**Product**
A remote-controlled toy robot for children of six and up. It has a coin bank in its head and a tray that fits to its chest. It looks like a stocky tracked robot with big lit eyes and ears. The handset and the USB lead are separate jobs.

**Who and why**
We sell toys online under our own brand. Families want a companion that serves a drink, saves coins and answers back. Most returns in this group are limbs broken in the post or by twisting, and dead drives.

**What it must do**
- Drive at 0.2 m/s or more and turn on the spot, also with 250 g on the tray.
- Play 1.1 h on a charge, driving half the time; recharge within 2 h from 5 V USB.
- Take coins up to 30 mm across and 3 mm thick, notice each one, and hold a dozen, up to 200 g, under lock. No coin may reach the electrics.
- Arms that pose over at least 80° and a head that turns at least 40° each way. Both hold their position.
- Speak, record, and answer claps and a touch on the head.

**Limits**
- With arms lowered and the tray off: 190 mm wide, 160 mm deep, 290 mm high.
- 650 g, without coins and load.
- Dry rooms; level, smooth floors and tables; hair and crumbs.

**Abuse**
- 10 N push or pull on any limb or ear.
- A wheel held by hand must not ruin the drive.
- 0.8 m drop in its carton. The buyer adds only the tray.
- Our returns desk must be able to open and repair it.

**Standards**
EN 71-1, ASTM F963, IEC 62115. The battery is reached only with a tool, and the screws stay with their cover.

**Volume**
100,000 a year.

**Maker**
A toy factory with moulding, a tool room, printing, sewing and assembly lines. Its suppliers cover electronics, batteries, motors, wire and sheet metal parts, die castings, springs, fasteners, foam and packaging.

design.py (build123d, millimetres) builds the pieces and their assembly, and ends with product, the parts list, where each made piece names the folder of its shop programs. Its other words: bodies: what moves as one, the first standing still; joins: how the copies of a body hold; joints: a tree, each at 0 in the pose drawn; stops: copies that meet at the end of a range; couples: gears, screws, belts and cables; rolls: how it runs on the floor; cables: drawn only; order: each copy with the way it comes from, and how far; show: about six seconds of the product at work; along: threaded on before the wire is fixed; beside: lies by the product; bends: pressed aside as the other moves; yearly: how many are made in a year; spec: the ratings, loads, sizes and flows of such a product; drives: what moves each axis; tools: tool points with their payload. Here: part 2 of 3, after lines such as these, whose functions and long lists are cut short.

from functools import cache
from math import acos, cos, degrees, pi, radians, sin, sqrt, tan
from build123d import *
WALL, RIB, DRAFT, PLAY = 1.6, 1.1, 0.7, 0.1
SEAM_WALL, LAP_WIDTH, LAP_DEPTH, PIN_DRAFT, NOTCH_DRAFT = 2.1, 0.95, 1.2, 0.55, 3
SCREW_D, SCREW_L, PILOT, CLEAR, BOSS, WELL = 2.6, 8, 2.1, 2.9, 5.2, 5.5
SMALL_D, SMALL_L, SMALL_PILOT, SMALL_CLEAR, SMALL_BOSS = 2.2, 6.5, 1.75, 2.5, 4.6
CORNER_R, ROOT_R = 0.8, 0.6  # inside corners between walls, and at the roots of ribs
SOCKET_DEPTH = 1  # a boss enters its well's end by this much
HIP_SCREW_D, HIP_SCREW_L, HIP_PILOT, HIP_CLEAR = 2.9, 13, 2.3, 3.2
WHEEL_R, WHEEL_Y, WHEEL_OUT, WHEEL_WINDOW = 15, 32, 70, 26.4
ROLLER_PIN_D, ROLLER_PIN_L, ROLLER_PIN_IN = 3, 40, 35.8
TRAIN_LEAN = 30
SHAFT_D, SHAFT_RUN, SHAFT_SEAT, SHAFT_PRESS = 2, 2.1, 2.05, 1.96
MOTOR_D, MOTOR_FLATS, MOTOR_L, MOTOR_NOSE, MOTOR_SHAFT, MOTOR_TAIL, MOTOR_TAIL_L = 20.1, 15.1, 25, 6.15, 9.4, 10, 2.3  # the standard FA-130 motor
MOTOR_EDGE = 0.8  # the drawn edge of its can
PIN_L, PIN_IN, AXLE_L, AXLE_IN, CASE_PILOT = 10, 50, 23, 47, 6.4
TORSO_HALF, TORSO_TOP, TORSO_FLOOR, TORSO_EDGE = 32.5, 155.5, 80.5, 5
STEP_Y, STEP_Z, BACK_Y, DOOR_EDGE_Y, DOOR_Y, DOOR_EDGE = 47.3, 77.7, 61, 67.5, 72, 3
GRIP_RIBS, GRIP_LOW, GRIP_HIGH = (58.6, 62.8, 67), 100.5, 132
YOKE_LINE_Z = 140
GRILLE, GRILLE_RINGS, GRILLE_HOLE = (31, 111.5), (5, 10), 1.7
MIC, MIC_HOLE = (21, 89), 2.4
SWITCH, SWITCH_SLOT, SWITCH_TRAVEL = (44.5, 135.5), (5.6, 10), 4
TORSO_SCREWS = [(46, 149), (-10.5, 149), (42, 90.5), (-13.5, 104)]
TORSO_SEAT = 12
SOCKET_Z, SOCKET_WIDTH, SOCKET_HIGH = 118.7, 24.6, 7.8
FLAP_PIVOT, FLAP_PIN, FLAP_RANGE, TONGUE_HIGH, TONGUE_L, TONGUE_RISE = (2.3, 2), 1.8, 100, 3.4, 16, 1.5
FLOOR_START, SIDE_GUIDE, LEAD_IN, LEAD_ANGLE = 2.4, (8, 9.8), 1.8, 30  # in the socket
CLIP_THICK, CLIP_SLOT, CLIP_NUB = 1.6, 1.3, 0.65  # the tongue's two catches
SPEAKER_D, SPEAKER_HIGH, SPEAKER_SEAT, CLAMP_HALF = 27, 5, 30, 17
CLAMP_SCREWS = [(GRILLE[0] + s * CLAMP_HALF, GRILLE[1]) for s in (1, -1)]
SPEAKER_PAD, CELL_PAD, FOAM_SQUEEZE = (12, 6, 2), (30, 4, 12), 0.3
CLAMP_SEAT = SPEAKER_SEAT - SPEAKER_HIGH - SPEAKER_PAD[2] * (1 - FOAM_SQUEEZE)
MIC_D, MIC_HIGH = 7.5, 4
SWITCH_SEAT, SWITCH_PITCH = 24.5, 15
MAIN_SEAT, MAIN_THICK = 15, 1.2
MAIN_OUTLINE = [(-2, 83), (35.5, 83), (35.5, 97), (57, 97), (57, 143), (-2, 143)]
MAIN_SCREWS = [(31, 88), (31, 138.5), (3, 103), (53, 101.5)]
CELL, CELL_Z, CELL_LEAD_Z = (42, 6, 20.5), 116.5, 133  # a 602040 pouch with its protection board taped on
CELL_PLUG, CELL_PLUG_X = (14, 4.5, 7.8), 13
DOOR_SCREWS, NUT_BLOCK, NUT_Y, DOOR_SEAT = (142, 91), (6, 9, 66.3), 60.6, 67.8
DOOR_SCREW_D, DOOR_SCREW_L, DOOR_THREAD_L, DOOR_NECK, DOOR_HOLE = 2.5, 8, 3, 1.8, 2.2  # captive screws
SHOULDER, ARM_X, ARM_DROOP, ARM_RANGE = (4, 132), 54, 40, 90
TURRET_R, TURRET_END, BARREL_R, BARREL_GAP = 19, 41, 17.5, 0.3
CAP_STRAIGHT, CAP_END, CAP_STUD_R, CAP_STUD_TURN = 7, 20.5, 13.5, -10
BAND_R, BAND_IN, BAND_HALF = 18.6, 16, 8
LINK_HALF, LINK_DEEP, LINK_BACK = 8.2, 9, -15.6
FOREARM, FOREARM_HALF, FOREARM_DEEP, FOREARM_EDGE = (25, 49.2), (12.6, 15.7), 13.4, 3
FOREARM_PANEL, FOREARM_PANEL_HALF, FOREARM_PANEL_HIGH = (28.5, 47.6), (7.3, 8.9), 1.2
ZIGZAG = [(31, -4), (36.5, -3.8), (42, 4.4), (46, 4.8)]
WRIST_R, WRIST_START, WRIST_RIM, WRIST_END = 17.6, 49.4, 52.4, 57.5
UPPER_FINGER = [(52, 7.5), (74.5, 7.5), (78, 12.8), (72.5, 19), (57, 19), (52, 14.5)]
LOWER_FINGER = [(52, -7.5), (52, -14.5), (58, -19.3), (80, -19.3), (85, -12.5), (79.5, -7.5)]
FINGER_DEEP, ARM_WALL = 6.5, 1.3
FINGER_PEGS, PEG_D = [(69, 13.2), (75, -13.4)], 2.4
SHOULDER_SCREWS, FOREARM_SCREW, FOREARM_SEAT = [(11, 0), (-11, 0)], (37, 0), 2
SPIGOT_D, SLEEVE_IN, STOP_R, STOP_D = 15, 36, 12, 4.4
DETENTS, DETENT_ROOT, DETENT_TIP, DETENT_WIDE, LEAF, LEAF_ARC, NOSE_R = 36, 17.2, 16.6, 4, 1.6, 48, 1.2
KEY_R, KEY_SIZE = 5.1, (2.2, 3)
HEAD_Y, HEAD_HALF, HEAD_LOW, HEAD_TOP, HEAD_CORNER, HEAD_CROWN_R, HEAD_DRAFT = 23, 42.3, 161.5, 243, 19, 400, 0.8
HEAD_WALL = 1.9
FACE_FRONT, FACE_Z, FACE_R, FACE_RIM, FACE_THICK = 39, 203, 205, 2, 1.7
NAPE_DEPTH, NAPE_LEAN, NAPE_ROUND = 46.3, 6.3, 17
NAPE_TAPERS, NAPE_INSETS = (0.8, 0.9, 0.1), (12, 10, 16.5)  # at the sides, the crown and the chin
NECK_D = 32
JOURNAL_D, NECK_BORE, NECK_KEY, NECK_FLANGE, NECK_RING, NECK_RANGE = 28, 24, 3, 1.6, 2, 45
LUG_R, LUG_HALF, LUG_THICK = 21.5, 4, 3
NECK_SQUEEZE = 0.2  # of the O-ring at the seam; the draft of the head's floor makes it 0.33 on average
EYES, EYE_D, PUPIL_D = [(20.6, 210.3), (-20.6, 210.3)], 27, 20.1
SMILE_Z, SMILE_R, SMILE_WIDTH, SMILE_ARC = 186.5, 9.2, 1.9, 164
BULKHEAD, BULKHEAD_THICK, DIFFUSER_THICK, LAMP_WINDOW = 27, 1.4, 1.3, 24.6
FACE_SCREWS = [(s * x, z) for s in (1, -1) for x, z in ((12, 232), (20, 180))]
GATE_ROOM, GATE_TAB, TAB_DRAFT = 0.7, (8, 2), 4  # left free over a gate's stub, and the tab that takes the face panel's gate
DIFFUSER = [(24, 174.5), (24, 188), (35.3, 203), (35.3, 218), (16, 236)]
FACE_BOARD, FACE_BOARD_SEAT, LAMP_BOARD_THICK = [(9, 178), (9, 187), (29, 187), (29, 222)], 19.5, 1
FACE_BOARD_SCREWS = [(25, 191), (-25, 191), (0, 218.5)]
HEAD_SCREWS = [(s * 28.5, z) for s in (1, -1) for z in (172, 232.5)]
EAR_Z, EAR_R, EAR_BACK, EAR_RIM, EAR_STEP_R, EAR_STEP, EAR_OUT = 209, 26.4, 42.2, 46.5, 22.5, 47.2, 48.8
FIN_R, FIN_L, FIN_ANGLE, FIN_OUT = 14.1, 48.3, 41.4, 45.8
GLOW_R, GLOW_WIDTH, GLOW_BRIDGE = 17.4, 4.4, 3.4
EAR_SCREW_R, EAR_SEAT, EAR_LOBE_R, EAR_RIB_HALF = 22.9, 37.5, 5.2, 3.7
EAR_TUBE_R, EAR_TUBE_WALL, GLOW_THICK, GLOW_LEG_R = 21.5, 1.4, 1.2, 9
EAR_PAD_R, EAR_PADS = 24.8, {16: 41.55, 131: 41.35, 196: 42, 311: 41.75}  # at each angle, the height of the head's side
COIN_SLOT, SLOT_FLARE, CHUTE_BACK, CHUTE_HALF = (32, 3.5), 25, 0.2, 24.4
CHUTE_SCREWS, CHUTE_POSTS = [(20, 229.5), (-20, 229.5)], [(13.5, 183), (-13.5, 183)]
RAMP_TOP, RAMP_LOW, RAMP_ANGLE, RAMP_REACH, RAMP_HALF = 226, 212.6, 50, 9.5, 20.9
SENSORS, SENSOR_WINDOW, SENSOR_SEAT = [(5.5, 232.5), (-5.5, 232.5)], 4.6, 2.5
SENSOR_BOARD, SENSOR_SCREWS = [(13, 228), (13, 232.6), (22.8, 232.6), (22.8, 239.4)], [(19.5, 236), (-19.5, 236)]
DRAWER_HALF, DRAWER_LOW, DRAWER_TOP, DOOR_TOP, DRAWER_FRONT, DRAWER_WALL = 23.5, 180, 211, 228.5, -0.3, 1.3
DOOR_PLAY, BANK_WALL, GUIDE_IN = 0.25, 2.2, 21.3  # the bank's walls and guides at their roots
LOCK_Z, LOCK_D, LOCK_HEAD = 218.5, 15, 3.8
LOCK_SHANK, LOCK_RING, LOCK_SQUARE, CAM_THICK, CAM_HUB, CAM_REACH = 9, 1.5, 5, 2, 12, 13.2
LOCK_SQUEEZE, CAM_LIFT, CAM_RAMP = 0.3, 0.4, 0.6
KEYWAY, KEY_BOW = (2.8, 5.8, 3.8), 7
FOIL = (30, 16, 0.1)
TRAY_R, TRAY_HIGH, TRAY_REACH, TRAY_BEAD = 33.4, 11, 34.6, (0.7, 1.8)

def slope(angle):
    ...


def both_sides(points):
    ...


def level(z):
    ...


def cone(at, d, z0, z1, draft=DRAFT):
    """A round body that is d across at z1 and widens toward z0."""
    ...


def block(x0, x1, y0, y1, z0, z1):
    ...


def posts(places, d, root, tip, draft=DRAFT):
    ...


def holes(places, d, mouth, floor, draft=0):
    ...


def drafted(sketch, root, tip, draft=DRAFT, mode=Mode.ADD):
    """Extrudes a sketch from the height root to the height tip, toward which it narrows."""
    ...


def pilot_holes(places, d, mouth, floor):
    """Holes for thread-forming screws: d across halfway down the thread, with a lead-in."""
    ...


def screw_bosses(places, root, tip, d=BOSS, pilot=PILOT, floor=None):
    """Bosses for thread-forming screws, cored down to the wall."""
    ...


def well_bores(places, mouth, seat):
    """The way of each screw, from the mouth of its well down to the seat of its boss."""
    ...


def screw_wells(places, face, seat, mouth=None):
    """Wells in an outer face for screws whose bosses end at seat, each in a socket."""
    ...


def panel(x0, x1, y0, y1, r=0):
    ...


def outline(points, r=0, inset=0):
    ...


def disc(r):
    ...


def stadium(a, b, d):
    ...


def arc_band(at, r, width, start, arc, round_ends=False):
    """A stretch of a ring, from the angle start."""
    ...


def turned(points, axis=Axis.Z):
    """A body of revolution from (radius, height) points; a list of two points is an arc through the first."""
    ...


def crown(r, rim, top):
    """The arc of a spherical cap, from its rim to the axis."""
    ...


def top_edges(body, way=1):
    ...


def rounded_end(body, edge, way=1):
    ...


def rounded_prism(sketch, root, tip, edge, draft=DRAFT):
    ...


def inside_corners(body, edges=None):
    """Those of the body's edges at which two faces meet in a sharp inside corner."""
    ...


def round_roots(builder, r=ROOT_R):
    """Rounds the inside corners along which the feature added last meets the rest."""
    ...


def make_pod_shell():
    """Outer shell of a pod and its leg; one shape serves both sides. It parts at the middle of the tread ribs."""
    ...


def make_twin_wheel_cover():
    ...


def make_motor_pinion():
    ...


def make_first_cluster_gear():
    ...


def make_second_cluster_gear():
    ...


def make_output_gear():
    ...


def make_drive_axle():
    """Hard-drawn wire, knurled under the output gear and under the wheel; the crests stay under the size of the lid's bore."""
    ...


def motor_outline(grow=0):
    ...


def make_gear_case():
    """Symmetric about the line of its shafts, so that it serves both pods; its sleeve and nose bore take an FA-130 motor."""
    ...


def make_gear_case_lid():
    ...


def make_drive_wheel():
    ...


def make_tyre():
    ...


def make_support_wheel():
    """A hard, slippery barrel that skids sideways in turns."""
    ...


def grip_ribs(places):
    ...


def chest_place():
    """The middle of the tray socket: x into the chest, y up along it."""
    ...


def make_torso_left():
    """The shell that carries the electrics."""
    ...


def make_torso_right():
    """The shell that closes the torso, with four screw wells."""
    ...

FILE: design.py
@cache
def door_body(inset):
    """The cap on the back, with z pointing to the rear."""
    low, top, half = STEP_Z + inset, TORSO_TOP - inset, TORSO_HALF - inset
    with BuildPart() as p:
        drafted(panel(-half, half, low, top, TORSO_EDGE - inset), BACK_Y, DOOR_Y + 1)
        with BuildSketch(Plane.YZ):
            with BuildLine():
                back = ThreePointArc((STEP_Z - 1, DOOR_EDGE_Y - inset), (CELL_Z, DOOR_Y - inset), (TORSO_TOP + 1, DOOR_EDGE_Y - inset))
                Polyline(back @ 1, (TORSO_TOP + 1, BACK_Y - 1), (STEP_Z - 1, BACK_Y - 1), back @ 0)
            make_face()
        extrude(amount=TORSO_HALF + 1, both=True, mode=Mode.INTERSECT)
        fillet(top_edges(p), DOOR_EDGE - inset)
    return p.part


def make_battery_door():
    screws = [(0, z) for z in DOOR_SCREWS]
    with BuildPart() as p:
        add(door_body(0))
        with BuildPart(mode=Mode.PRIVATE) as grip:
            grip_ribs(GRIP_RIBS[1:])
        add([side * grip.part for side in (Rot(0, -90, 0), Pos(0, GRIP_LOW + GRIP_HIGH) * Rot(0, 0, 180) * Rot(0, -90, 0))])
        for s in (1, -1):
            drafted(panel(s * (TORSO_HALF - 0.45), s * (TORSO_HALF + 1), YOKE_LINE_Z - 0.5, YOKE_LINE_Z + 0.5), DOOR_Y, BACK_Y, mode=Mode.SUBTRACT)
        add(door_body(WALL), mode=Mode.SUBTRACT)
        posts(screws, WELL + 2 * RIB, DOOR_Y - 2.9, NUT_BLOCK[2])
        holes(screws, WELL, DOOR_Y, DOOR_SEAT, DRAFT)
        holes(screws, DOOR_HOLE, DOOR_SEAT, NUT_BLOCK[2])  # each screw's thread is wound through once, and keeps it in the door
        land = panel(-CELL_PAD[0] / 2 - 0.3, CELL_PAD[0] / 2 + 0.3, CELL_Z - CELL_PAD[2] / 2 - 0.3, CELL_Z + CELL_PAD[2] / 2 + 0.3, 0.6)
        drafted(land, DOOR_Y - 1, BACK_Y + CELL[1] + CELL_PAD[1] * (1 - FOAM_SQUEEZE))  # for the cell's foam pad
        end = CELL[0] / 2 + 0.5
        lead_in = drafted(panel(-end - 2, end + 2, STEP_Z, TORSO_TOP), BACK_Y + 0.8, DOOR_Y, LEAD_ANGLE, Mode.PRIVATE)
        for s in (1, -1):  # slanted ribs that centre the 602040 cell below its leads, and pilots astride the nut blocks
            for z in (CELL_Z - 6, CELL_Z + 1.5):
                add(drafted(panel(s * end, s * (end + 3.4), z - 0.7, z + 0.7), DOOR_Y - WALL + 0.3, BACK_Y + 1, mode=Mode.PRIVATE) - lead_in)
            for z in DOOR_SCREWS:
                drafted(panel(s * (NUT_BLOCK[0] + PLAY), s * (NUT_BLOCK[0] + 1.3), z - 3, z + 3), DOOR_Y - 2.8, BACK_Y + 2)
    return p.part


def make_tray_flap():
    """Hangs shut by the weight of its heel, and swings inward before the tray's tongue. x is along its pivot, z into the chest."""
    half, low = SOCKET_WIDTH / 2 - 0.25, -SOCKET_HIGH / 2 + 0.3 - FLAP_PIVOT[1]
    knuckle = SOCKET_HIGH / 2 - FLAP_PIVOT[1] - 0.2
    with BuildPart() as p:
        with BuildSketch(Plane.YZ):
            Circle(knuckle)
            Polygon((0, knuckle), (low + 1.7, 2.8), (low + 0.7, 2.8), (low, 0), (low + 0.3, PLAY - FLAP_PIVOT[0]), (0.2, PLAY - FLAP_PIVOT[0]), (1, -1), align=None)
        extrude(amount=half, both=True)
        add(Solid.make_cylinder(FLAP_PIN / 2, SOCKET_WIDTH + 7, Plane.YZ.offset(-SOCKET_WIDTH / 2 - 3.5)))
        add(block(-half - 1.6, half + 1.6, low + 0.7, low + 2.6, 0, 1.7))  # stop ears
    return p.part


def make_switch_knob():
    inside = TORSO_HALF - WALL
    with BuildPart() as p:
        drafted(panel(-3.5, 3.5, -3.1, 3.1, 0.5), inside - 1.2, inside - PLAY)
        drafted(panel(-2.6, 2.6, -2.6, 2.6, 0.5), inside - PLAY, TORSO_HALF + 1.5, 2)
        drafted(panel(-1.55, 1.55, -1.55, 1.55), inside - 1.2, TORSO_HALF + 0.2, mode=Mode.SUBTRACT)
    return p.part


def make_speaker_clamp():
    ends = [(CLAMP_HALF, 0), (-CLAMP_HALF, 0)]
    with BuildPart() as p:
        drafted(stadium(*ends, 7), CLAMP_SEAT, CLAMP_SEAT - WALL)
        holes(ends, SMALL_CLEAR, CLAMP_SEAT, CLAMP_SEAT - WALL)
    return p.part


def bare_board(shape, screws, thick):
    with BuildPart() as p:
        drafted(shape, 0, thick, 0)
        holes(screws, SMALL_CLEAR, 0, thick)
    return p.part


def make_main_board():
    """Its parts face the right shell, so its x runs forward."""
    return bare_board(outline([(-y, z) for y, z in MAIN_OUTLINE], 1), [(-y, z) for y, z in MAIN_SCREWS], MAIN_THICK)


def make_tray():
    """A dish on a ribbed tongue, whose two sprung edges click in behind the socket's side guides and let go at 6 N; x runs into the chest from the socket's mouth."""
    centre, half = (-TRAY_REACH, 0), SOCKET_WIDTH / 2 - 0.2
    catch, slot = FLOOR_START + SIDE_GUIDE[1] - 0.35, half - CLIP_THICK
    with BuildPart() as p:
        flank = [(-8, half), (catch, half), (catch + CLIP_NUB, half + CLIP_NUB), (catch + CLIP_NUB + 0.6, half + CLIP_NUB), (TONGUE_L, half - 0.6)]
        drafted(outline([*flank, *((x, -y) for x, y in flank[::-1])]), 0, TONGUE_HIGH, 1.5)
        add(Pos(TONGUE_L - LEAD_IN, 0, TONGUE_HIGH) * Rot(0, LEAD_ANGLE, 0) * block(0, 5, -2 * half, 2 * half, 0, 5), mode=Mode.SUBTRACT)
        for s in (1, -1):
            drafted(panel(0, TONGUE_L + 1, s * (slot - CLIP_SLOT), s * slot, 0.5), TONGUE_HIGH, 0, 1.5, Mode.SUBTRACT)
            add(rounded_prism(panel(1, TONGUE_L - LEAD_IN - 1, s * 0.8, s * (slot - CLIP_SLOT - WALL), 1.2), TONGUE_HIGH, WALL, CORNER_R, 2), mode=Mode.SUBTRACT)
        posts([centre], 2 * TRAY_R, 0, TRAY_HIGH)
        add(rounded_prism(Pos(*centre) * disc(TRAY_R + TRAY_BEAD[0]), 0, TRAY_BEAD[1], 0.4))
        add(rounded_end(cone(centre, 2 * TRAY_R - 2 * WALL, TRAY_HIGH, WALL), CORNER_R, -1), mode=Mode.SUBTRACT)
    return p.part


# ---------------------------------------------------------------- arms

def band(grow=0):
    """The black half ring that shows through the back of the shoulder, with round ends."""
    r = BAND_HALF + grow
    with BuildPart() as p:
        add(cone((0, 0), 2 * BAND_R + 2, 0, r, 3) if grow else turned([(BAND_IN, 0), (BAND_R, 0), [(BAND_R - 0.25, r / 2), (BAND_R - 0.8, r)], (BAND_IN + 0.15, r)]))
        with BuildSketch(Plane.XZ):
            add(stadium((-2 * BAND_R, 0), (-1.5 - BAND_HALF, 0), 2 * r))
        extrude(amount=BAND_R + 2, both=True, mode=Mode.INTERSECT)
    return p.part


def wrist_dome(inset):
    r, start, rim, end = WRIST_R - inset, WRIST_START + inset, WRIST_RIM - inset / 3, WRIST_END - inset
    return Rot(0, 90, 0) * turned([(0, start), (r, start + 0.9), (r, rim), [(r / 2, end - (end - rim) / 4.3), (0, end)]])


@cache
def arm_body(inset):
    with BuildPart() as p:
        add(wrist_dome(inset))
        split(bisect_by=Plane.XY)
        for back, deep, half, draft in ((-5, LINK_DEEP, LINK_HALF, NOTCH_DRAFT), (LINK_BACK, BAND_HALF - 0.5, LINK_HALF - 0.6, DRAFT)):
            add(rounded_prism(panel(back + inset, WRIST_START + 3.5, inset - half, half - inset), 0, deep - inset, 1.6 - inset, draft))
        for finger in (UPPER_FINGER, LOWER_FINGER):
            add(rounded_prism(outline(finger, 2 - inset, inset), 0, FINGER_DEEP - inset, 0.5, 1))
    return p.part


def link_holes():
    """Room for the screw wells of the red shells; the rearmost opens onto the band."""
    notch = drafted(panel(-BAND_IN - 0.9, SHOULDER_SCREWS[1][0], -3.7, 3.7), 0, LINK_DEEP + 0.5, NOTCH_DRAFT, Mode.PRIVATE)
    return [notch, *(cone(at, WELL + 2 * RIB + 0.6, 0, LINK_DEEP + 0.5) for at in (*SHOULDER_SCREWS, FOREARM_SCREW))]


def arm_half():
    """Link, wrist and both fingers in one, split along the arm's middle."""
    with BuildPart() as p:
        add(arm_body(0))
        add(band())
        add(arm_body(ARM_WALL), mode=Mode.SUBTRACT)
        add(link_holes(), mode=Mode.SUBTRACT)
        posts(FINGER_PEGS, PEG_D + 2.2, FINGER_DEEP - 1, 0)
    return p.part


def make_arm_half_with_pegs():
    with BuildPart() as p:
        add(arm_half())
        posts(FINGER_PEGS, PEG_D - PLAY, 0, -3.5, 0.55)
    return p.part


def make_arm_half_with_sockets():
    with BuildPart() as p:
        add(arm_half())
        holes(FINGER_PEGS, PEG_D + PLAY / 2, 0, FINGER_DEEP - ARM_WALL, 0.55)
        holes(FINGER_PEGS, PEG_D + PLAY, 0, 0.4, 25)
        mirror(about=Plane.XY, mode=Mode.REPLACE)
    return p.part


def shoulder_notches():
    """Room for the link and for the band, in a shell that stands on the seam."""
    link = drafted(panel(0, BARREL_R + 2, -LINK_HALF - PLAY, LINK_HALF + PLAY), 0, LINK_DEEP + PLAY, NOTCH_DRAFT, Mode.PRIVATE)
    return [link, band(0.15)]


def cap_body(inset):
    r, top = BARREL_R - inset, CAP_END - inset
    with BuildPart() as p:
        with BuildSketch(Plane.XZ):
            with BuildLine():
                side = Line((r, 0), (r - 0.2, CAP_STRAIGHT))
                dome = Spline(side @ 1, (0.78 * r, top - 4.3), (0, top), tangents=(side % 1, (-1, 0)))
                Polyline(dome @ 1, (0, 0), side @ 0)
            make_face()
        revolve(axis=Axis.Z)
    return p.part


def make_shoulder_cap():
    stud = turned([(0, CAP_END - 7), (1.75, CAP_END - 7), (1.65, CAP_END - 3.6), [(1.15, CAP_END - 2.5), (0, CAP_END - 2)]])
    with BuildPart() as p:
        add(cap_body(0))
        with PolarLocations(CAP_STUD_R, 6, CAP_STUD_TURN):
            add(stud)
        add(cap_body(WALL), mode=Mode.SUBTRACT)
        add(shoulder_notches(), mode=Mode.SUBTRACT)
        add([cone(at, BOSS, CAP_END, 0) & cap_body(WALL / 2) for at in SHOULDER_SCREWS])
        pilot_holes(SHOULDER_SCREWS, PILOT, 0, CAP_END - 6.5)
    return p.part


BARREL_END, SPIGOT_END = ARM_X - TURRET_END - BARREL_GAP, ARM_X - SLEEVE_IN + PLAY


def keys(grow=0):
    return [panel(-KEY_SIZE[1] / 2 - grow, KEY_SIZE[1] / 2 + grow, s * (KEY_R - KEY_SIZE[0] / 2 - grow), s * (KEY_R + KEY_SIZE[0] / 2 + grow)) for s in (1, -1)]


def make_shoulder_shell():
    """The inner half of the shoulder, with the spigot that runs in the torso; z points inward."""
    with BuildPart() as p:
        add(rounded_prism(disc(BARREL_R), 0, BARREL_END, 0.8))
        posts([(0, 0)], SPIGOT_D, BARREL_END, SPIGOT_END)
        posts([(0, STOP_R), (0, -STOP_R)], STOP_D, BARREL_END, BARREL_END + 2.2)
        drafted(disc(BARREL_R - WALL), 0, BARREL_END - WALL, mode=Mode.SUBTRACT)
        holes([(0, 0)], SPIGOT_D - 2.4, BARREL_END - WALL, SPIGOT_END - WALL, DRAFT)
        add(shoulder_notches(), mode=Mode.SUBTRACT)
        posts([(0, 0)], BOSS, SPIGOT_END - 1, BARREL_END - 2.2)
        pilot_holes([(0, 0)], PILOT, SPIGOT_END, BARREL_END - 2.2)
        for key in keys(PLAY / 2):
            drafted(key, SPIGOT_END, SPIGOT_END - WALL, 0, Mode.SUBTRACT)
        screw_wells(SHOULDER_SCREWS, BARREL_END, 0)
    return p.part


def make_detent_ring():
    """Keeps the shoulder in the torso; its three leaves, drawn free, press 0.15 into their notches and click from tooth to tooth."""
    leaf_r, nose = DETENT_TIP - 1.1 - LEAF / 2, DETENT_ROOT + 0.05 - NOSE_R
    with BuildPart() as p:
        with BuildSketch() as leaves:
            for a in (0, 120, 240):
                add(arc_band((0, 0), leaf_r, LEAF, a, LEAF_ARC + 5, True))
                add(stadium(polar(SPIGOT_D / 2 + 2.6, a + LEAF_ARC + 4), polar(leaf_r - 0.6, a + LEAF_ARC + 4), 2.6))
                add(stadium(polar(leaf_r, a), polar(nose, a), 2 * NOSE_R))
            Circle(SPIGOT_D / 2 + 3)
        drafted(leaves.sketch, 0, DETENT_WIDE, 0)
        holes([(0, 0)], SPIGOT_D + 3, DETENT_WIDE, WALL, DRAFT)
        for key in keys():
            drafted(key, 0, -WALL - 0.4, 0)
        holes([(0, 0)], CLEAR, 0, WALL)
    return p.part


def forearm_outline(inset, ends=FOREARM, halves=FOREARM_HALF, r=2.2):
    return outline([(ends[0], -halves[0]), (ends[1], -halves[1]), (ends[1], halves[1]), (ends[0], halves[0])], max(r - inset, 0.5), inset)


def forearm_body(inset):
    body = drafted(forearm_outline(inset, r=FOREARM_EDGE), 0, FOREARM_DEEP - inset, mode=Mode.PRIVATE)
    return body.fillet(max(FOREARM_EDGE - inset - 0.5, 0.5), top_edges(body))


def forearm_notch():
    return drafted(panel(FOREARM[0] - 1, FOREARM[1] + 1, -LINK_HALF - PLAY, LINK_HALF + PLAY), 0, LINK_DEEP + PLAY, NOTCH_DRAFT, Mode.PRIVATE)


def forearm_half():
    with BuildPart() as p:
        add(forearm_body(0))
        add(rounded_prism(forearm_outline(0, (FOREARM[0] + 1, FOREARM[1] - 0.8), [h + 0.55 for h in FOREARM_HALF]), 0, LINK_DEEP - 0.5, 0.5))
        add(forearm_body(ARM_WALL + 0.1), mode=Mode.SUBTRACT)
        add(forearm_notch(), mode=Mode.SUBTRACT)
    return p.part


def make_forearm_inner():
    with BuildPart() as p:
        add(forearm_half())
        screw_wells([FOREARM_SCREW], FOREARM_DEEP, -FOREARM_SEAT)
    return p.part


@cache
def make_forearm_outer_right():
    top = FOREARM_DEEP + FOREARM_PANEL_HIGH
    with BuildPart() as p:
        add(forearm_half())
        drafted(forearm_outline(0, FOREARM_PANEL, FOREARM_PANEL_HALF, 1), FOREARM_DEEP - 0.6, top, 15)
        with BuildSketch() as groove:
            for a, b in zip(ZIGZAG, ZIGZAG[1:]):
                add(stadium((a[0], -a[1]), (b[0], -b[1]), 1))
        drafted(groove.sketch, top, top - 0.7, 0, Mode.SUBTRACT)
        screw_bosses([FOREARM_SCREW], FOREARM_DEEP - 1, FOREARM_SEAT)
    return p.part


def make_forearm_outer_left():
    return mirror(make_forearm_outer_right(), Plane.XZ)


# ---------------------------------------------------------------- neck and head

HEAD_FLOOR, TORSO_ROOF = HEAD_LOW + HEAD_WALL, TORSO_TOP - SEAM_WALL
RING_SEAT = HEAD_FLOOR + NECK_RING - NECK_SQUEEZE
LUG_STOP = LUG_R * sin(radians(NECK_RANGE)) + LUG_HALF * cos(radians(NECK_RANGE))


def neck_bore():
    return cone((0, 0), NECK_BORE, TORSO_ROOF - 20, RING_SEAT + LUG_THICK + 1, PIN_DRAFT)


def make_neck_collar():
    """Held in the torso by a flange and two keys; the head turns on it under an O-ring, between two stops."""
    r, j, foot, top, lean = NECK_D / 2, JOURNAL_D / 2, TORSO_ROOF - 0.2, RING_SEAT + NECK_FLANGE, 0.15
    with BuildPart() as p:
        add(turned([(0, foot - NECK_FLANGE - 0.5), (r, foot - NECK_FLANGE + 0.5), (r, foot - lean), (j, foot), (j, TORSO_TOP), (r, TORSO_TOP + lean), (r, HEAD_LOW - lean),
                    (j, HEAD_LOW), (j, RING_SEAT - lean / 2), (r, RING_SEAT + lean / 2), (r, top - 0.2), (0, top + 0.8)]))
        add(block(-NECK_KEY / 2, NECK_KEY / 2, 0.6 - r, r - 0.6, foot - 0.5, TORSO_TOP + 0.5))
        lug = panel(-LUG_R, 2 - NECK_BORE / 2, RING_SEAT + lean, RING_SEAT + lean + LUG_THICK)
        add([Plane.YZ * drafted(lug, 0, s * LUG_HALF, mode=Mode.PRIVATE) for s in (1, -1)])
        add(neck_bore(), mode=Mode.SUBTRACT)
    return p.part


def head_outline(side=0, top=None, low=None, corner=None):
    """A rounded square with crowned top and sides, set in by so much on each."""
    top, low, corner = (side if v is None else v for v in (top, low, corner))
    half, mid = HEAD_HALF - side, (HEAD_LOW + HEAD_TOP) / 2
    with BuildSketch() as s:
        with Locations((0, HEAD_TOP - top - HEAD_CROWN_R)):
            Circle(HEAD_CROWN_R)
        for way in (1, -1):
            with Locations(Location((way * (half - HEAD_CROWN_R), mid), 90)):
                Circle(HEAD_CROWN_R, mode=Mode.INTERSECT)
        add(panel(-2 * half, 2 * half, HEAD_LOW + low, 2 * HEAD_TOP), mode=Mode.INTERSECT)
        fillet(s.vertices(), HEAD_CORNER - corner)
    return s.sketch


def face_curve(back=0):
    """All that lies behind the face's cylinder, set back by so much."""
    return Solid.make_cylinder(FACE_R - back, 120, Plane((-60, FACE_Z, FACE_FRONT - FACE_R), x_dir=(0, 0, -1), z_dir=(1, 0, 0)))


def front_body(inset, end):
    with BuildPart() as p:
        loft([head_outline(inset).face(), level(end) * head_outline(inset + end * slope(HEAD_DRAFT)).face()], ruled=True)
    return p.part


@cache
def nape_body(inset):
    """The back of the head: it tapers from the seam and rounds off into a face that leans."""
    rows = []
    for angle in (0, 15, 30, 45, 60, 75, 84):
        side, top, low = (inset + t + (r - inset - t) * (1 - cos(radians(angle))) + angle / 150 for r, t in zip(NAPE_INSETS, NAPE_TAPERS))
        rise = inset + (NAPE_ROUND - inset) * (sin(radians(84)) - sin(radians(angle)))
        rows.append(NAPE * Pos(0, -rise * slope(NAPE_LEAN), rise) * head_outline(side, top, low, inset + 0.6 * (side - inset)).face())
    with BuildPart() as p:
        loft([head_outline(inset).face(), rows[0]], ruled=True)
        loft(rows)
    return p.part


def head_lap(inset, inner=HEAD_WALL):
    """Bands along the seam at the head's four corners."""
    with BuildSketch() as s:
        add(head_outline(inset))
        add(head_outline(inner), mode=Mode.SUBTRACT)
        add(panel(-19, 19, HEAD_LOW - 1, HEAD_TOP + 1), mode=Mode.SUBTRACT)
        add(panel(-50, 50, EAR_Z - EAR_TUBE_R - 1.5, EAR_Z + EAR_TUBE_R + 1.5), mode=Mode.SUBTRACT)
    return s.sketch


def ear_boss(way):
    """Height and depth of that boss of an ear which lies in the shell toward way."""
    along, up = polar(EAR_SCREW_R, FIN_ANGLE)
    return EAR_Z - way * up, way * along


def ear_window(s, way):
    """A round seat for the ear's tube, and a notch for its boss that clocks it."""
    (y, z), r, x0, x1 = ear_boss(way), SMALL_BOSS / 2 + 0.12, EAR_SEAT - 1, HEAD_HALF + 2
    rounds = [Solid.make_cylinder(size, x1 - x0, Plane((s * x0, *at), x_dir=(0, 0, -way), z_dir=(s, 0, 0))) for size, at in ((EAR_TUBE_R + PLAY, (EAR_Z, 0)), (r, (y, z)))]
    spread = abs(z) * slope(NOTCH_DRAFT)
    half = r - 0.01 + spread
    return drafted(panel(s * (x0 - spread - 0.2), s * (x1 + spread + 0.2), y - half, y + half), 0, z, NOTCH_DRAFT, Mode.PRIVATE).fuse(*rounds)


def seam_notches(way):
    """Half of the neck's bearing and of each ear's window, in the shell that lies toward way."""
    neck = Solid.make_cylinder(JOURNAL_D / 2 + PLAY, 4.5, Plane((0, HEAD_LOW - 1, 0), x_dir=(0, 0, -way), z_dir=(0, 1, 0)))
    return [neck, *(ear_window(s, way) for s in (1, -1))]


def head_rib(shape, root, tip, body):
    add(drafted(shape, root, tip, 0.55, Mode.PRIVATE) & body)


def ear_ribs(root, body):
    """Two ribs beside each ear's boss. The lobe of the ear's board slides up their draft, and draws the ear's pads onto the head."""
    way = 1 if root > 0 else -1
    y, z = ear_boss(way)
    face = EAR_SEAT - (abs(root - z) - 2) * slope(0.55)
    half = RIB / 2 + abs(root) * slope(0.55)
    for s in (1, -1):
        for rib in (y - EAR_RIB_HALF, y + EAR_RIB_HALF):
            head_rib(panel(s * face, s * (HEAD_HALF + 2), rib - half, rib + half), root, way * 5, body)


def face_recess():
    return drafted(head_outline(FACE_RIM + 0.4), FACE_FRONT + 0.5, BULKHEAD, HEAD_DRAFT, Mode.PRIVATE)


def lamp_windows():
    return [*((at, LAMP_WINDOW) for at in EYES), ((0, SMILE_Z - 4), LAMP_WINDOW / 2)]


def make_head_front():
    """A tube with a bulkhead behind the face, which also parts the lamps from each other."""
    back, within = BULKHEAD - BULKHEAD_THICK, front_body(HEAD_WALL / 2, BULKHEAD)
    with BuildPart() as p:
        add(front_body(0, FACE_FRONT + 1) & face_curve())
        add([rounded_end(face_recess(), HEAD_WALL / 2, -1), rounded_end(front_body(HEAD_WALL, back), HEAD_WALL / 2)], mode=Mode.SUBTRACT)
        drafted(head_lap(HEAD_WALL - LAP_WIDTH + 0.03), 0, -LAP_DEPTH, 0)
        for at, d in lamp_windows():
            posts([at], d + 2.2, back + 0.3, FACE_BOARD_SEAT + 1.5)
            round_roots(p)
            holes([at], d, BULKHEAD, FACE_BOARD_SEAT, DRAFT)
        holes(FACE_SCREWS, CLEAR, BULKHEAD, back)
        screw_bosses(FACE_BOARD_SCREWS, back + 0.3, FACE_BOARD_SEAT, SMALL_BOSS, SMALL_PILOT, BULKHEAD)
        for places, tip, d, pilot in ((HEAD_SCREWS, 0, BOSS, PILOT), (CHUTE_SCREWS, WALL, SMALL_BOSS + 0.4, SMALL_PILOT)):  # cored from the front
            screw_bosses(places, back + 0.3, tip, d, pilot, tip + 10)
            holes(places, pilot + 0.5, BULKHEAD, tip + 10, DRAFT)
        for s in (1, -1):  # stops of the neck
            head_rib(panel(s * (LUG_STOP - 0.1), s * (LUG_STOP + 2.5), HEAD_LOW, RING_SEAT + LUG_THICK + 0.6), back + 0.3, 9, within)
            round_roots(p, CORNER_R)
        posts(CHUTE_POSTS, 2.6, back + 0.3, WALL)
        ear_ribs(back + 0.3, within)
        add(seam_notches(1), mode=Mode.SUBTRACT)
    return p.part


def door_outline(grow=0):
    return panel(-DRAWER_HALF - grow, DRAWER_HALF + grow, DRAWER_LOW - grow, DOOR_TOP + grow, 0.6)


NAPE = Pos(0, FACE_Z, -NAPE_DEPTH) * Rot(-NAPE_LEAN, 0, 0) * Pos(0, -FACE_Z)
CAM_SEAT, LOCK_GROOVE = HEAD_WALL + PLAY, LOCK_RING - LOCK_SQUEEZE - PLAY


def door_slab(grow, outer, inner):
    """The door's outline between two planes that lie so deep inside the back of the head."""
    return drafted(door_outline(grow), -NAPE_DEPTH - 8, -NAPE_DEPTH + 8, 0, Mode.PRIVATE) & nape_slab(outer, inner)


def coin_slot():
    """It flares inward, so that a thick coin can tilt onto the ramp."""
    slot = drafted(panel(-COIN_SLOT[0] / 2 - 0.2, COIN_SLOT[0] / 2 + 0.2, HEAD_TOP - 4, HEAD_TOP + 1), 0, -2 * COIN_SLOT[1], 3, Mode.PRIVATE)
    return slot & Pos(0, HEAD_TOP, -COIN_SLOT[1]) * Rot(SLOT_FLARE, 0, 0) * block(-20, 20, -10, 10, 0, 10)


def bank_section(root):
    """Floor and sides of the bank, with a guide over each side of the drawer."""
    floor, side, guide = DRAWER_LOW - 0.05 - root * slope(0.55) / 5, DRAWER_HALF + DOOR_PLAY, DRAWER_TOP + 0.15
    half = [(side + BANK_WALL, floor - BANK_WALL), (side + BANK_WALL, HEAD_TOP + 1), (side, HEAD_TOP + 1), (side, guide + BANK_WALL + 0.6), (GUIDE_IN, guide + BANK_WALL),
            (GUIDE_IN, guide), (side, guide), (side, floor)]
    section = outline(both_sides(half)).face()
    return section.fillet_2d(ROOT_R, [v for v in section.vertices() if abs(abs(v.X) - side) < PLAY and v.Y < HEAD_TOP])

def make_head_rear():
    """Holds the bank, a room that the crown roofs and the chute shuts at the front. The drawer's door seats on the ends of the guides."""
    within, root, flank = nape_body(HEAD_WALL / 2), -NAPE_DEPTH - 6, DRAWER_HALF + BANK_WALL - ROOT_R
    with BuildPart() as p:
        add(nape_body(0))
        add(nape_body(HEAD_WALL), mode=Mode.SUBTRACT)
        head_rib(bank_section(root), root, 0, within)
        fillet([e for e in inside_corners(p.part) if e.center().Y < DRAWER_LOW - WALL and abs(e.center().X) < flank], ROOT_R)
        fillet([e for e in inside_corners(p.part) if abs(e.center().X) > flank], ROOT_R)
        add(door_slab(DOOR_PLAY, -1, HEAD_WALL + 0.02), mode=Mode.SUBTRACT)
        fillet(inside_corners(p.part).filter_by_position(Axis.Y, DOOR_TOP + WALL, HEAD_TOP), 0.5)
        reach = within + block(-HEAD_HALF, HEAD_HALF, HEAD_LOW, HEAD_TOP, 0, SOCKET_DEPTH + 1)
        add([cone(at, WELL + 2 * RIB, root, SOCKET_DEPTH) & reach for at in HEAD_SCREWS])
        holes(HEAD_SCREWS, BOSS + 2 * PLAY, SOCKET_DEPTH, 0, 5)
        add(well_bores(HEAD_SCREWS, root, 0), mode=Mode.SUBTRACT)
        ear_ribs(root, within)
        drafted(head_lap(LAP_WIDTH - 0.03, HEAD_WALL + 0.3), 0, -LAP_DEPTH - PLAY, 0, Mode.SUBTRACT)
        add([coin_slot(), *seam_notches(-1)], mode=Mode.SUBTRACT)
    return p.part


def smile(grow=0):
    return arc_band((0, SMILE_Z), SMILE_R, SMILE_WIDTH + 2 * grow, 270 - SMILE_ARC / 2, SMILE_ARC, True)


DIFFUSER_TOP = BULKHEAD + DIFFUSER_THICK
PUPIL_SEAT, FACE_LOW = DIFFUSER_TOP + GATE_ROOM, HEAD_LOW + FACE_RIM + 0.7


def gate_tab(top):
    """What lies under the height top, behind the middle of the face's lower edge."""
    return drafted(panel(-GATE_TAB[0] / 2, GATE_TAB[0] / 2, FACE_LOW - 20, top), FACE_FRONT - 3, DIFFUSER_TOP, TAB_DRAFT, Mode.PRIVATE)


def make_face_panel():
    """A tab behind its lower edge ends clear of the head, and takes the gate."""
    with BuildPart() as p:
        drafted(head_outline(FACE_RIM + 0.5, FACE_RIM + 0.6, FACE_LOW - HEAD_LOW), BULKHEAD, FACE_FRONT + 0.5, PIN_DRAFT)
        add(face_curve(), mode=Mode.INTERSECT)
        add(face_curve(FACE_THICK) - gate_tab(FACE_LOW + GATE_TAB[1]), mode=Mode.SUBTRACT)
        holes(EYES, EYE_D + 2 * PLAY + 0.1, BULKHEAD, FACE_FRONT + 1)
        drafted(smile(0.25), BULKHEAD, FACE_FRONT + 1, 0, Mode.SUBTRACT)
        add([cone(at, BOSS, FACE_FRONT, DIFFUSER_TOP) & face_curve(FACE_THICK / 2) for at in FACE_SCREWS])
        pilot_holes(FACE_SCREWS, PILOT, DIFFUSER_TOP, DIFFUSER_TOP + 6.6)
    return p.part


def make_face_diffuser():
    """Milky rings and a smile that carry the lamps' light out through the face."""
    with BuildPart() as p:
        drafted(outline(both_sides(DIFFUSER), 3), BULKHEAD, DIFFUSER_TOP)
        posts(EYES, EYE_D - 0.1, DIFFUSER_TOP, FACE_FRONT)
        drafted(smile(0.08), DIFFUSER_TOP, FACE_FRONT, 0.55)
        add(face_curve(), mode=Mode.INTERSECT)
        holes(EYES, PUPIL_D + 3 * PLAY, FACE_FRONT, DIFFUSER_TOP, PIN_DRAFT)
        posts(EYES, SMALL_BOSS + 2.6, DIFFUSER_TOP, PUPIL_SEAT)  # raised seats keep the pupils' gate stubs off the floor
        holes(EYES, SMALL_BOSS, BULKHEAD, PUPIL_SEAT - DIFFUSER_THICK, DRAFT)
        holes(FACE_SCREWS, CLEAR, BULKHEAD, DIFFUSER_TOP)
        holes(EYES, SMALL_CLEAR, BULKHEAD, PUPIL_SEAT)
    return p.part


def make_eye_pupil():
    """A cup whose rim stands clear of the diffuser's floor, and takes the gate."""
    r, top = PUPIL_D / 2, FACE_FRONT - 0.2
    with BuildPart() as p:
        add(turned([(0, top), [(r / 2, top - 0.07), (r, top - 0.28)], (r + PLAY, PUPIL_SEAT), (r - RIB, PUPIL_SEAT), (r - 1.25, top - 1.5), (0, top - 1.4)]))
        fillet(inside_corners(p.part), ROOT_R)
        screw_bosses([(0, 0)], top - 1.1, PUPIL_SEAT, SMALL_BOSS, SMALL_PILOT)
    return p.part


def make_face_board():
    return bare_board(outline(both_sides(FACE_BOARD), 1), FACE_BOARD_SCREWS, LAMP_BOARD_THICK)


EAR_SCREWS, GLOW_BACK = [(EAR_SCREW_R, 0), (-EAR_SCREW_R, 0)], HEAD_HALF + PLAY  # x along the fin
GLOW_DISC_R = EAR_TUBE_R - EAR_TUBE_WALL - 0.25


def ear_dome():
    r, rim, step = EAR_R, EAR_RIM, EAR_STEP_R - 0.4
    return turned([(0, EAR_BACK), (r, EAR_BACK), (r - 0.1, rim - 1.8), [(r - 0.7, rim - 0.55), (r - 2, rim)], (EAR_STEP_R, rim + 0.2), (step, EAR_STEP),
                   crown(step, EAR_STEP, EAR_OUT)])


def ear_room(wall):
    """It leaves a stout rim, which carries the fin"""
    r, rim = EAR_STEP_R + 2.2 - wall, EAR_RIM - wall
    return turned([(0, EAR_BACK), (r, EAR_BACK), (r - 0.2, rim), crown(r - 0.2, rim, EAR_OUT - wall)])


def glow_arcs(grow, turn):
    gap = degrees((GLOW_BRIDGE - 2 * grow) / GLOW_R)
    return [arc_band((0, 0), GLOW_R, GLOW_WIDTH + 2 * grow, turn + a + gap / 2, 180 - gap) for a in (0, 180)]


@cache
def make_ear_left():
    """A tube behind the rim seats in the head and carries the fin; the screws stand on the rim, one under the fin's root."""
    bosses = [tuple(polar(EAR_SCREW_R, FIN_ANGLE + a)) for a in (0, 180)]
    with BuildPart() as p:
        add(ear_dome())
        add(rounded_prism(stadium((0, 0), polar(FIN_L, FIN_ANGLE), 2 * FIN_R), EAR_BACK, FIN_OUT, 1.8, 2))
        add(ear_room(1.4), mode=Mode.SUBTRACT)
        inner, root = EAR_TUBE_R - EAR_TUBE_WALL, EAR_RIM - 0.3
        add(Rot(0, 0, FIN_ANGLE) * turned([(inner, EAR_SEAT), (EAR_TUBE_R, EAR_SEAT), (EAR_TUBE_R + 0.1, root), (inner - 0.1, root)]))
        rib = stadium(*(polar(EAR_TUBE_R - 1, FIN_ANGLE + a) for a in (0, 180)), RIB)  # under both bridges; it holds the light ring down
        add(drafted(rib, EAR_OUT, GLOW_BACK + GLOW_THICK, mode=Mode.PRIVATE) & ear_room(0.7))
        relief = panel(-GLOW_DISC_R - GATE_ROOM, GLOW_DISC_R + GATE_ROOM, -1.7, 1.7, 0.6)  # for the stub of the light ring's gate, either way round
        drafted(Rot(0, 0, FIN_ANGLE) * relief, EAR_SEAT, GLOW_BACK + GLOW_THICK - PLAY, mode=Mode.SUBTRACT)
        for arc in glow_arcs(PLAY, FIN_ANGLE):
            drafted(arc, EAR_BACK, EAR_OUT, 0, Mode.SUBTRACT)
        for angle, side in EAR_PADS.items():
            posts([polar(EAR_PAD_R, angle)], 2.4, EAR_BACK + 0.3, side, 5)
        screw_bosses(bosses, root, EAR_SEAT, SMALL_BOSS, SMALL_PILOT, EAR_RIM - WALL)
    return p.part


def make_ear_right():
    return mirror(make_ear_left(), Plane.YZ)


def glow_grooves():
    return [drafted(arc, GLOW_BACK, EAR_STEP - 1.2, mode=Mode.PRIVATE) for arc in glow_arcs(-1.25, 0)]


def make_ear_light_ring():
    """Two milky arcs that stand over the lamps, on a disc whose legs rest on the board."""
    with BuildPart() as p:
        posts([(0, 0)], 2 * GLOW_DISC_R, GLOW_BACK, GLOW_BACK + GLOW_THICK)
        for arc in glow_arcs(0, 0):
            drafted(arc, GLOW_BACK + GLOW_THICK, EAR_OUT)
        add(ear_dome(), mode=Mode.INTERSECT)
        add(glow_grooves(), mode=Mode.SUBTRACT)
        posts([polar(GLOW_LEG_R, a) for a in (45, 135, 225, 315)], 1.6, GLOW_BACK, EAR_SEAT)
    return p.part


def make_ear_board():
    """Its two lobes reach behind the head's wall."""
    with BuildSketch() as s:
        Circle(EAR_TUBE_R - PLAY)
        with Locations(*EAR_SCREWS):
            Circle(EAR_LOBE_R)
        fillet([v for v in s.vertices() if abs(v.Y) > 1], 2)
    return bare_board(s.sketch, EAR_SCREWS, LAMP_BOARD_THICK)


def chute_ramp(wall):
    """A wedge on the chute's back, or with a wall the hollow in it."""
    shape = panel(wall - RAMP_HALF, RAMP_HALF - wall, RAMP_LOW + wall, RAMP_TOP + 2)
    under = Pos(0, RAMP_TOP, CHUTE_BACK) * Rot(-RAMP_ANGLE, 0, 0) * block(-30, 30, -30, -wall, -30, 30)
    return drafted(shape, CHUTE_BACK + wall, CHUTE_BACK - RAMP_REACH + 2 * wall, mode=Mode.PRIVATE) & under


def make_coin_chute():
    """The bank's front wall. A coin falls past the sensors' windows onto the ramp, which lays it flat and rearward in the drawer."""
    with BuildPart() as p:
        with BuildSketch() as plate:
            add(head_outline(HEAD_WALL + 0.35))
            add(panel(-CHUTE_HALF, CHUTE_HALF, DRAWER_LOW - WALL, HEAD_TOP), mode=Mode.INTERSECT)
        drafted(plate.sketch, CHUTE_BACK, WALL, 0)
        add(chute_ramp(0))
        add(chute_ramp(WALL - CHUTE_BACK), mode=Mode.SUBTRACT)
        fillet(inside_corners(p.part), ROOT_R)
        for x, y in SENSORS:
            half = SENSOR_WINDOW / 2
            drafted(panel(x - half, x + half, y - half, y + half, 0.6), WALL, CHUTE_BACK, 3, Mode.SUBTRACT)
        tip = SENSOR_SEAT + LAMP_BOARD_THICK - SMALL_L
        posts(SENSOR_SCREWS, SMALL_BOSS, CHUTE_BACK, tip - WALL)
        screw_bosses(SENSOR_SCREWS, WALL, SENSOR_SEAT, SMALL_BOSS, SMALL_PILOT, tip - 0.5)
        holes(CHUTE_SCREWS, SMALL_CLEAR, CHUTE_BACK, WALL)
    return p.part


def make_coin_sensor_board():
    return bare_board(outline(both_sides(SENSOR_BOARD), 1), SENSOR_SCREWS, LAMP_BOARD_THICK)


def drawer_box(inset, back):
    """The drawer's box, which opens upward."""
    shape = panel(inset - DRAWER_HALF, DRAWER_HALF - inset, inset - DRAWER_FRONT, back)
    return Rot(-90, 0, 0) * drafted(shape, DRAWER_TOP, DRAWER_LOW + inset, mode=Mode.PRIVATE)


def nape_slab(outer, inner):
    return NAPE * block(-60, 60, 0, 300, outer, inner)


def drawer_room():
    return drawer_box(DRAWER_WALL, NAPE_DEPTH + 12) - nape_slab(-20, HEAD_WALL)


def lock_hole():
    middle = (NAPE * Pos(0, LOCK_Z, HEAD_WALL / 2)).position
    return cone((0, middle.Y), LOCK_SHANK + 4 * PLAY, middle.Z - 2, middle.Z + 1.6)


def cam_stops():
    """Two ribs on a patch of the drawer's door."""
    with BuildPart() as p:
        add(block(-CAM_HUB, CAM_HUB, DRAWER_LOW + 0.7, DOOR_TOP - 1, 0.5, HEAD_WALL))
        for x, top in ((CAM_HUB / 2 + 0.85, DOOR_TOP - 2), (CAM_HUB / 2 - CAM_REACH, LOCK_Z - CAM_HUB / 2 - 0.05)):
            add(Rot(-90, 0, 0) * drafted(panel(x - 1, x + 1, -HEAD_WALL - 2.4, -0.5), DRAWER_LOW + 0.7, top, 0.55, Mode.PRIVATE))
        fillet(inside_corners(p.part).sort_by(SortBy.LENGTH)[-4:], ROOT_R)
    return p.part


def make_coin_drawer():
    """An open box whose back wall rises to be the door in the head; two ribs on it stop the lock's cam."""
    with BuildPart() as p:
        box = drawer_box(0, NAPE_DEPTH + 8)
        add(box.chamfer(0.7, None, box.faces().sort_by(Axis.Y)[0].edges().sort_by(Axis.Z)[-1:]))
        door = drafted(panel(-DRAWER_HALF, DRAWER_HALF, NAPE_DEPTH - 8, NAPE_DEPTH + 8), DRAWER_TOP, DOOR_TOP, mode=Mode.PRIVATE)
        add((Rot(-90, 0, 0) * door) & nape_slab(0, HEAD_WALL))
        add([drawer_room(), nape_slab(-20, 0)], mode=Mode.SUBTRACT)
        fillet(inside_corners(p.part).filter_by_position(Axis.Y, DRAWER_LOW, DRAWER_TOP - 1), CORNER_R)
        add(NAPE * cam_stops())
        add(lock_hole(), mode=Mode.SUBTRACT)
    return p.part


def lock_square(grow=0):
    return panel(-2.2 - grow, 2.2 + grow, -2.7 - grow, 2.7 + grow, 0.8)


def make_lock_barrel():
    """Its head shows on the back of the head and presses an O-ring on the door; z runs inward from the door's face."""
    end = CAM_SEAT + LOCK_SQUARE
    with BuildPart() as p:
        add(rounded_prism(disc(LOCK_D / 2), -PLAY, -LOCK_HEAD, 0.8, 3))
        holes([(0, 0)], LOCK_SHANK + 2 * LOCK_RING + 0.8, 0, -LOCK_GROOVE, 3)
        posts([(0, 0)], LOCK_SHANK, -LOCK_HEAD / 2, CAM_SEAT, 0)
        drafted(lock_square(), CAM_SEAT, end - PLAY)
        drafted(panel(-KEYWAY[0] / 2, KEYWAY[0] / 2, -KEYWAY[1] / 2, KEYWAY[1] / 2), -LOCK_HEAD, KEYWAY[2] - LOCK_HEAD, mode=Mode.SUBTRACT)
        pilot_holes([(0, 0)], SMALL_PILOT, end - PLAY, 1)
    return p.part


def make_lock_cam():
    """Its hub runs on the door; its blade stands clear of the head's wall, and has a ramp all round that draws the drawer home."""
    blade, edge, top = stadium((0, 0), (0, CAM_REACH - CAM_HUB / 2), CAM_HUB), CAM_LIFT + CAM_RAMP, CAM_LIFT + CAM_THICK
    with BuildPart() as p:
        drafted(blade, edge, top)
        drafted(blade, edge, CAM_LIFT, 90 - LEAD_ANGLE)
        posts([(0, 0)], CAM_HUB - 0.4, edge, 0)
        posts([(0, 0)], LOCK_SHANK, top, LOCK_SQUARE + 1.4)
        drafted(lock_square(PLAY), 0, LOCK_SQUARE, mode=Mode.SUBTRACT)
        holes([(0, 0)], SMALL_CLEAR, LOCK_SQUARE, LOCK_SQUARE + 1.4)
    return p.part


def make_key():
    thick = KEYWAY[0] - 0.2
    with BuildPart() as p:
        with BuildSketch():
            Circle(KEY_BOW)
            add(panel(0, KEY_BOW + KEYWAY[2] + 2, -KEYWAY[1] / 2 + PLAY, KEYWAY[1] / 2 - PLAY, 0.6))
            with Locations((-3, 0)):
                Circle(2, mode=Mode.SUBTRACT)
        extrude(amount=thick)
    return p.part


# ---------------------------------------------------------------- bought parts

def pan_screw(d, length, head, high, point):
    with BuildPart() as p:
        add(turned([(0, -length), (d * 0.1 if point > 1 else d / 2 - point, -length), (d / 2, point - length), (d / 2, 0), (head / 2, 0), (head / 2, high / 2),
                    [(head * 0.44, high * 0.8), (head / 3, high)], (0, high)]))
        for w, h in ((head / 4, 0.3), (0.3, head / 4)):
            add(block(-w, w, -h, h, high / 2, high), mode=Mode.SUBTRACT)
    return p.part


def captive_screw():
    """A pan-head screw whose shank is waisted between the head and a short thread."""
    with BuildPart() as p:
        add(pan_screw(DOOR_SCREW_D, DOOR_SCREW_L, 5, 2.1, 0.3))
        add(cone((0, 0), 2 * DOOR_SCREW_D, 0, DOOR_THREAD_L - DOOR_SCREW_L, 0), mode=Mode.SUBTRACT)
        posts([(0, 0)], DOOR_NECK, 0, DOOR_THREAD_L - DOOR_SCREW_L, 0)
    return p.part


def dowel(d, length):
    with BuildPart() as p:
        Cylinder(d / 2, length, align=(Align.CENTER, Align.CENTER, Align.MIN))
        chamfer(p.edges().filter_by(GeomType.CIRCLE), d / 10)
    return p.part


def o_ring(bore, cord):
    with BuildPart() as p:
        Torus((bore + cord) / 2, cord / 2)
    return p.part


def door_nut():
    with BuildPart() as p:
        with BuildSketch():
            RegularPolygon(2.5, 6, major_radius=False)
            Circle(1.25, mode=Mode.SUBTRACT)
        extrude(amount=2)
    return p.part


def motor_can():
    """FA-130, with its two solder tags; z = 0 is its front face."""
    with BuildPart() as p:
        add(rounded_prism(motor_outline(), -MOTOR_L, 0, MOTOR_EDGE, 0))
        posts([(0, 0)], MOTOR_NOSE, 0, WALL, 0)
        posts([(0, 0)], MOTOR_TAIL, -MOTOR_L, -MOTOR_L - MOTOR_TAIL_L, 0)
        for s in (1, -1):
            add(block(s * 3, s * 5, MOTOR_FLATS / 2 - 1, MOTOR_FLATS / 2 + 1, 1.5 - MOTOR_L, 3.5 - MOTOR_L))
        holes([(0, 0)], SHAFT_D + 0.06, WALL, 1 - MOTOR_L)
    return p.part


def motor_rotor():
    with BuildPart() as p:
        posts([(0, 0)], SHAFT_D, 1.1 - MOTOR_L, MOTOR_SHAFT, 0)
    return p.part


def rounded_block(size, r):
    with BuildPart() as p:
        Box(*size)
        fillet(p.edges().filter_by(Axis.X), r)
    return p.part


def speaker():
    """z = 0 is its rim, and the magnet stands below."""
    r = SPEAKER_D / 2
    with BuildPart() as p:
        add(turned([(0, -0.8), (r - 1.8, -0.3), (r - 1.8, 0), (r, 0), (r, -2.2), (7, -3), (7, -SPEAKER_HIGH), (0, -SPEAKER_HIGH)]))
    return p.part


def microphone():
    with BuildPart() as p:
        posts([(0, 0)], MIC_D + 0.3, 0, -MIC_HIGH, 0)
        holes([(0, 0)], 3, 0, -0.6)
    return p.part


def switch_body():
    """A slide switch with two ears; z = 0 is the ears' face, and the slider stands above it."""
    with BuildPart() as p:
        add(block(-3, 3, -SWITCH_PITCH / 2 - 2.2, SWITCH_PITCH / 2 + 2.2, -0.5, 0))
        add(block(-3, 3, -5.1, 5.1, -5, 0))
        for y in (-3, 0, 3):
            add(block(-0.7, 0.7, y - 0.2, y + 0.2, -7.5, -5))
        add(block(-1.55, 1.55, -1.5 - SWITCH_TRAVEL / 2, 1.5 + SWITCH_TRAVEL / 2, -2, 0), mode=Mode.SUBTRACT)
        holes([(0, s * SWITCH_PITCH / 2) for s in (1, -1)], SMALL_CLEAR, 0, -0.5)
    return p.part


def switch_slider():
    with BuildPart() as p:
        add(block(-1.5, 1.5, -1.5, 1.5, -1.95, TORSO_HALF + 0.2 - SWITCH_SEAT))
    return p.part


def touch_foil():
    with BuildPart() as p:
        add(front_body(HEAD_WALL, BULKHEAD) & block(-FOIL[0] / 2, FOIL[0] / 2, HEAD_TOP - 6, HEAD_TOP, 4, 4 + FOIL[1]))
        add(front_body(HEAD_WALL + FOIL[2], BULKHEAD), mode=Mode.SUBTRACT)
    return p.part


# ---------------------------------------------------------------- places

SIDES = {"left": 1, "right": -1}
SIDE, OVER = Location(Plane.YZ), Rot(180, 0, 0)
HEAD = Location(Plane((0, HEAD_Y, 0), x_dir=(1, 0, 0), z_dir=(0, -1, 0)))
BACK = Location(Plane((0, 0, 0), x_dir=(-1, 0, 0), z_dir=(0, 1, 0)))
MAIN = Location(Plane((MAIN_SEAT, 0, 0), x_dir=(0, -1, 0), z_dir=(-1, 0, 0)))
FACE_LAMPS = HEAD * Pos(0, 0, FACE_BOARD_SEAT - LAMP_BOARD_THICK)
COIN_SENSOR = HEAD * Pos(0, 0, SENSOR_SEAT + LAMP_BOARD_THICK) * Rot(0, 180, 0)
LOCK = HEAD * NAPE * Pos(0, LOCK_Z)
FLAP = SIDE * chest_place() * Pos(*FLAP_PIVOT) * Rot(0, 90, 0)
ALONG_ARM = Vector(0, *polar(1, 180 + ARM_DROOP))


def outward(s):
    return Rot(0, 0, 90 - 90 * s) * SIDE


def drive(s):
    return Location(Plane((0, WHEEL_Y, WHEEL_R), x_dir=(0, *polar(s, TRAIN_LEAN)), z_dir=(s, 0, 0)))


def arm(s, facing):
    return Location(Plane((s * ARM_X, *SHOULDER), x_dir=ALONG_ARM, z_dir=(facing, 0, 0)))


def ear(s):
    return Pos(0, HEAD_Y, EAR_Z) * outward(s)


def fin(s):
    """An ear's place, with x along its fin."""
    return ear(s) * Rot(0, 0, s * FIN_ANGLE)


def across(x, at, way):
    """A screw along x whose head bears at x and looks toward way."""
    return Location(Plane((x, *at), x_dir=(0, 1, 0), z_dir=(way, 0, 0)))


def spot(place, *at):
    return [round(v, 2) for v in (place * Pos(*at)).position]


def heading(place, *way):
    return [round(v, 4) for v in (place * Pos(*way)).position - place.position]


BOTH = tuple(SIDES.values())

if __name__ == "__main__":
    screw, small_screw = pan_screw(SCREW_D, SCREW_L, 4.9, 2.16, 2.08), pan_screw(SMALL_D, SMALL_L, 4.2, 1.83, 1.76)
    hip_screw = pan_screw(HIP_SCREW_D, HIP_SCREW_L, 5.5, 2.41, 2.32)
    door_screw, nut, pin, roller_pin = captive_screw(), door_nut(), dowel(SHAFT_D, PIN_L), dowel(ROLLER_PIN_D, ROLLER_PIN_L)
    pod_shell, hub_cover, case, lid = make_pod_shell(), make_twin_wheel_cover(), make_gear_case(), make_gear_case_lid()
    can, rotor, pinion, first, second = motor_can(), motor_rotor(), make_motor_pinion(), make_first_cluster_gear(), make_second_cluster_gear()
    output, axle, wheel, tyre, roller = make_output_gear(), make_drive_axle(), make_drive_wheel(), make_tyre(), make_support_wheel()
    pegged, socketed, shoulder, cap = make_arm_half_with_pegs(), make_arm_half_with_sockets(), make_shoulder_shell(), make_shoulder_cap()
    forearm, detent, pupil, glow, ear_board = make_forearm_inner(), make_detent_ring(), make_eye_pupil(), make_ear_light_ring(), make_ear_board()
    assembly = Compound(children=[
        SIDE * make_torso_left(),  # Torso left-1
        SIDE * make_torso_right(),  # Torso right-1
        *[across(TORSO_SEAT - WALL, at, -1) * screw for at in TORSO_SCREWS],  # Torso screw
        BACK * make_battery_door(),  # Battery door-1
        *[BACK * Pos(0, z, DOOR_SEAT) * door_screw for z in DOOR_SCREWS],  # Door screw
        *[BACK * Pos(0, z, NUT_Y) * nut for z in DOOR_SCREWS],  # Door nut
        Pos(0, BACK_Y + CELL[1] / 2, CELL_Z) * rounded_block(CELL, 1.5),  # Cell-1
        Pos(0, BACK_Y + CELL[1] + CELL_PAD[1] / 2, CELL_Z) * rounded_block(CELL_PAD, 0.3),  # Cell pad-1
        Pos(0, BACK_Y) * Rot(0, 0, -DRAFT) * Pos(CELL_PLUG_X, CELL_PLUG[1] / 2, CELL_LEAD_Z) * rounded_block(CELL_PLUG, 0.4),  # Cell connector-1
        FLAP * make_tray_flap(),  # Tray flap-1
        MAIN * make_main_board(),  # Main board-1
        *[across(MAIN_SEAT - MAIN_THICK, at, -1) * small_screw for at in MAIN_SCREWS],  # Main board screw
        SIDE * Pos(*GRILLE, SPEAKER_SEAT) * speaker(),  # Speaker-1
        SIDE * Pos(*GRILLE) * make_speaker_clamp(),  # Speaker clamp-1
        SIDE * Pos(*GRILLE, CLAMP_SEAT + SPEAKER_PAD[2] / 2) * rounded_block(SPEAKER_PAD, 0.2),  # Speaker pad-1
        *[across(CLAMP_SEAT - WALL, at, -1) * small_screw for at in CLAMP_SCREWS],  # Clamp screw
        SIDE * Pos(*MIC, TORSO_HALF - WALL) * microphone(),  # Microphone-1
        SIDE * Pos(*SWITCH, SWITCH_SEAT) * switch_body(),  # Power switch-1
        SIDE * Pos(SWITCH[0], SWITCH[1] - SWITCH_TRAVEL / 2, SWITCH_SEAT) * switch_slider(),  # Switch slider-1
        SIDE * Pos(SWITCH[0], SWITCH[1] - SWITCH_TRAVEL / 2) * make_switch_knob(),  # Switch knob-1
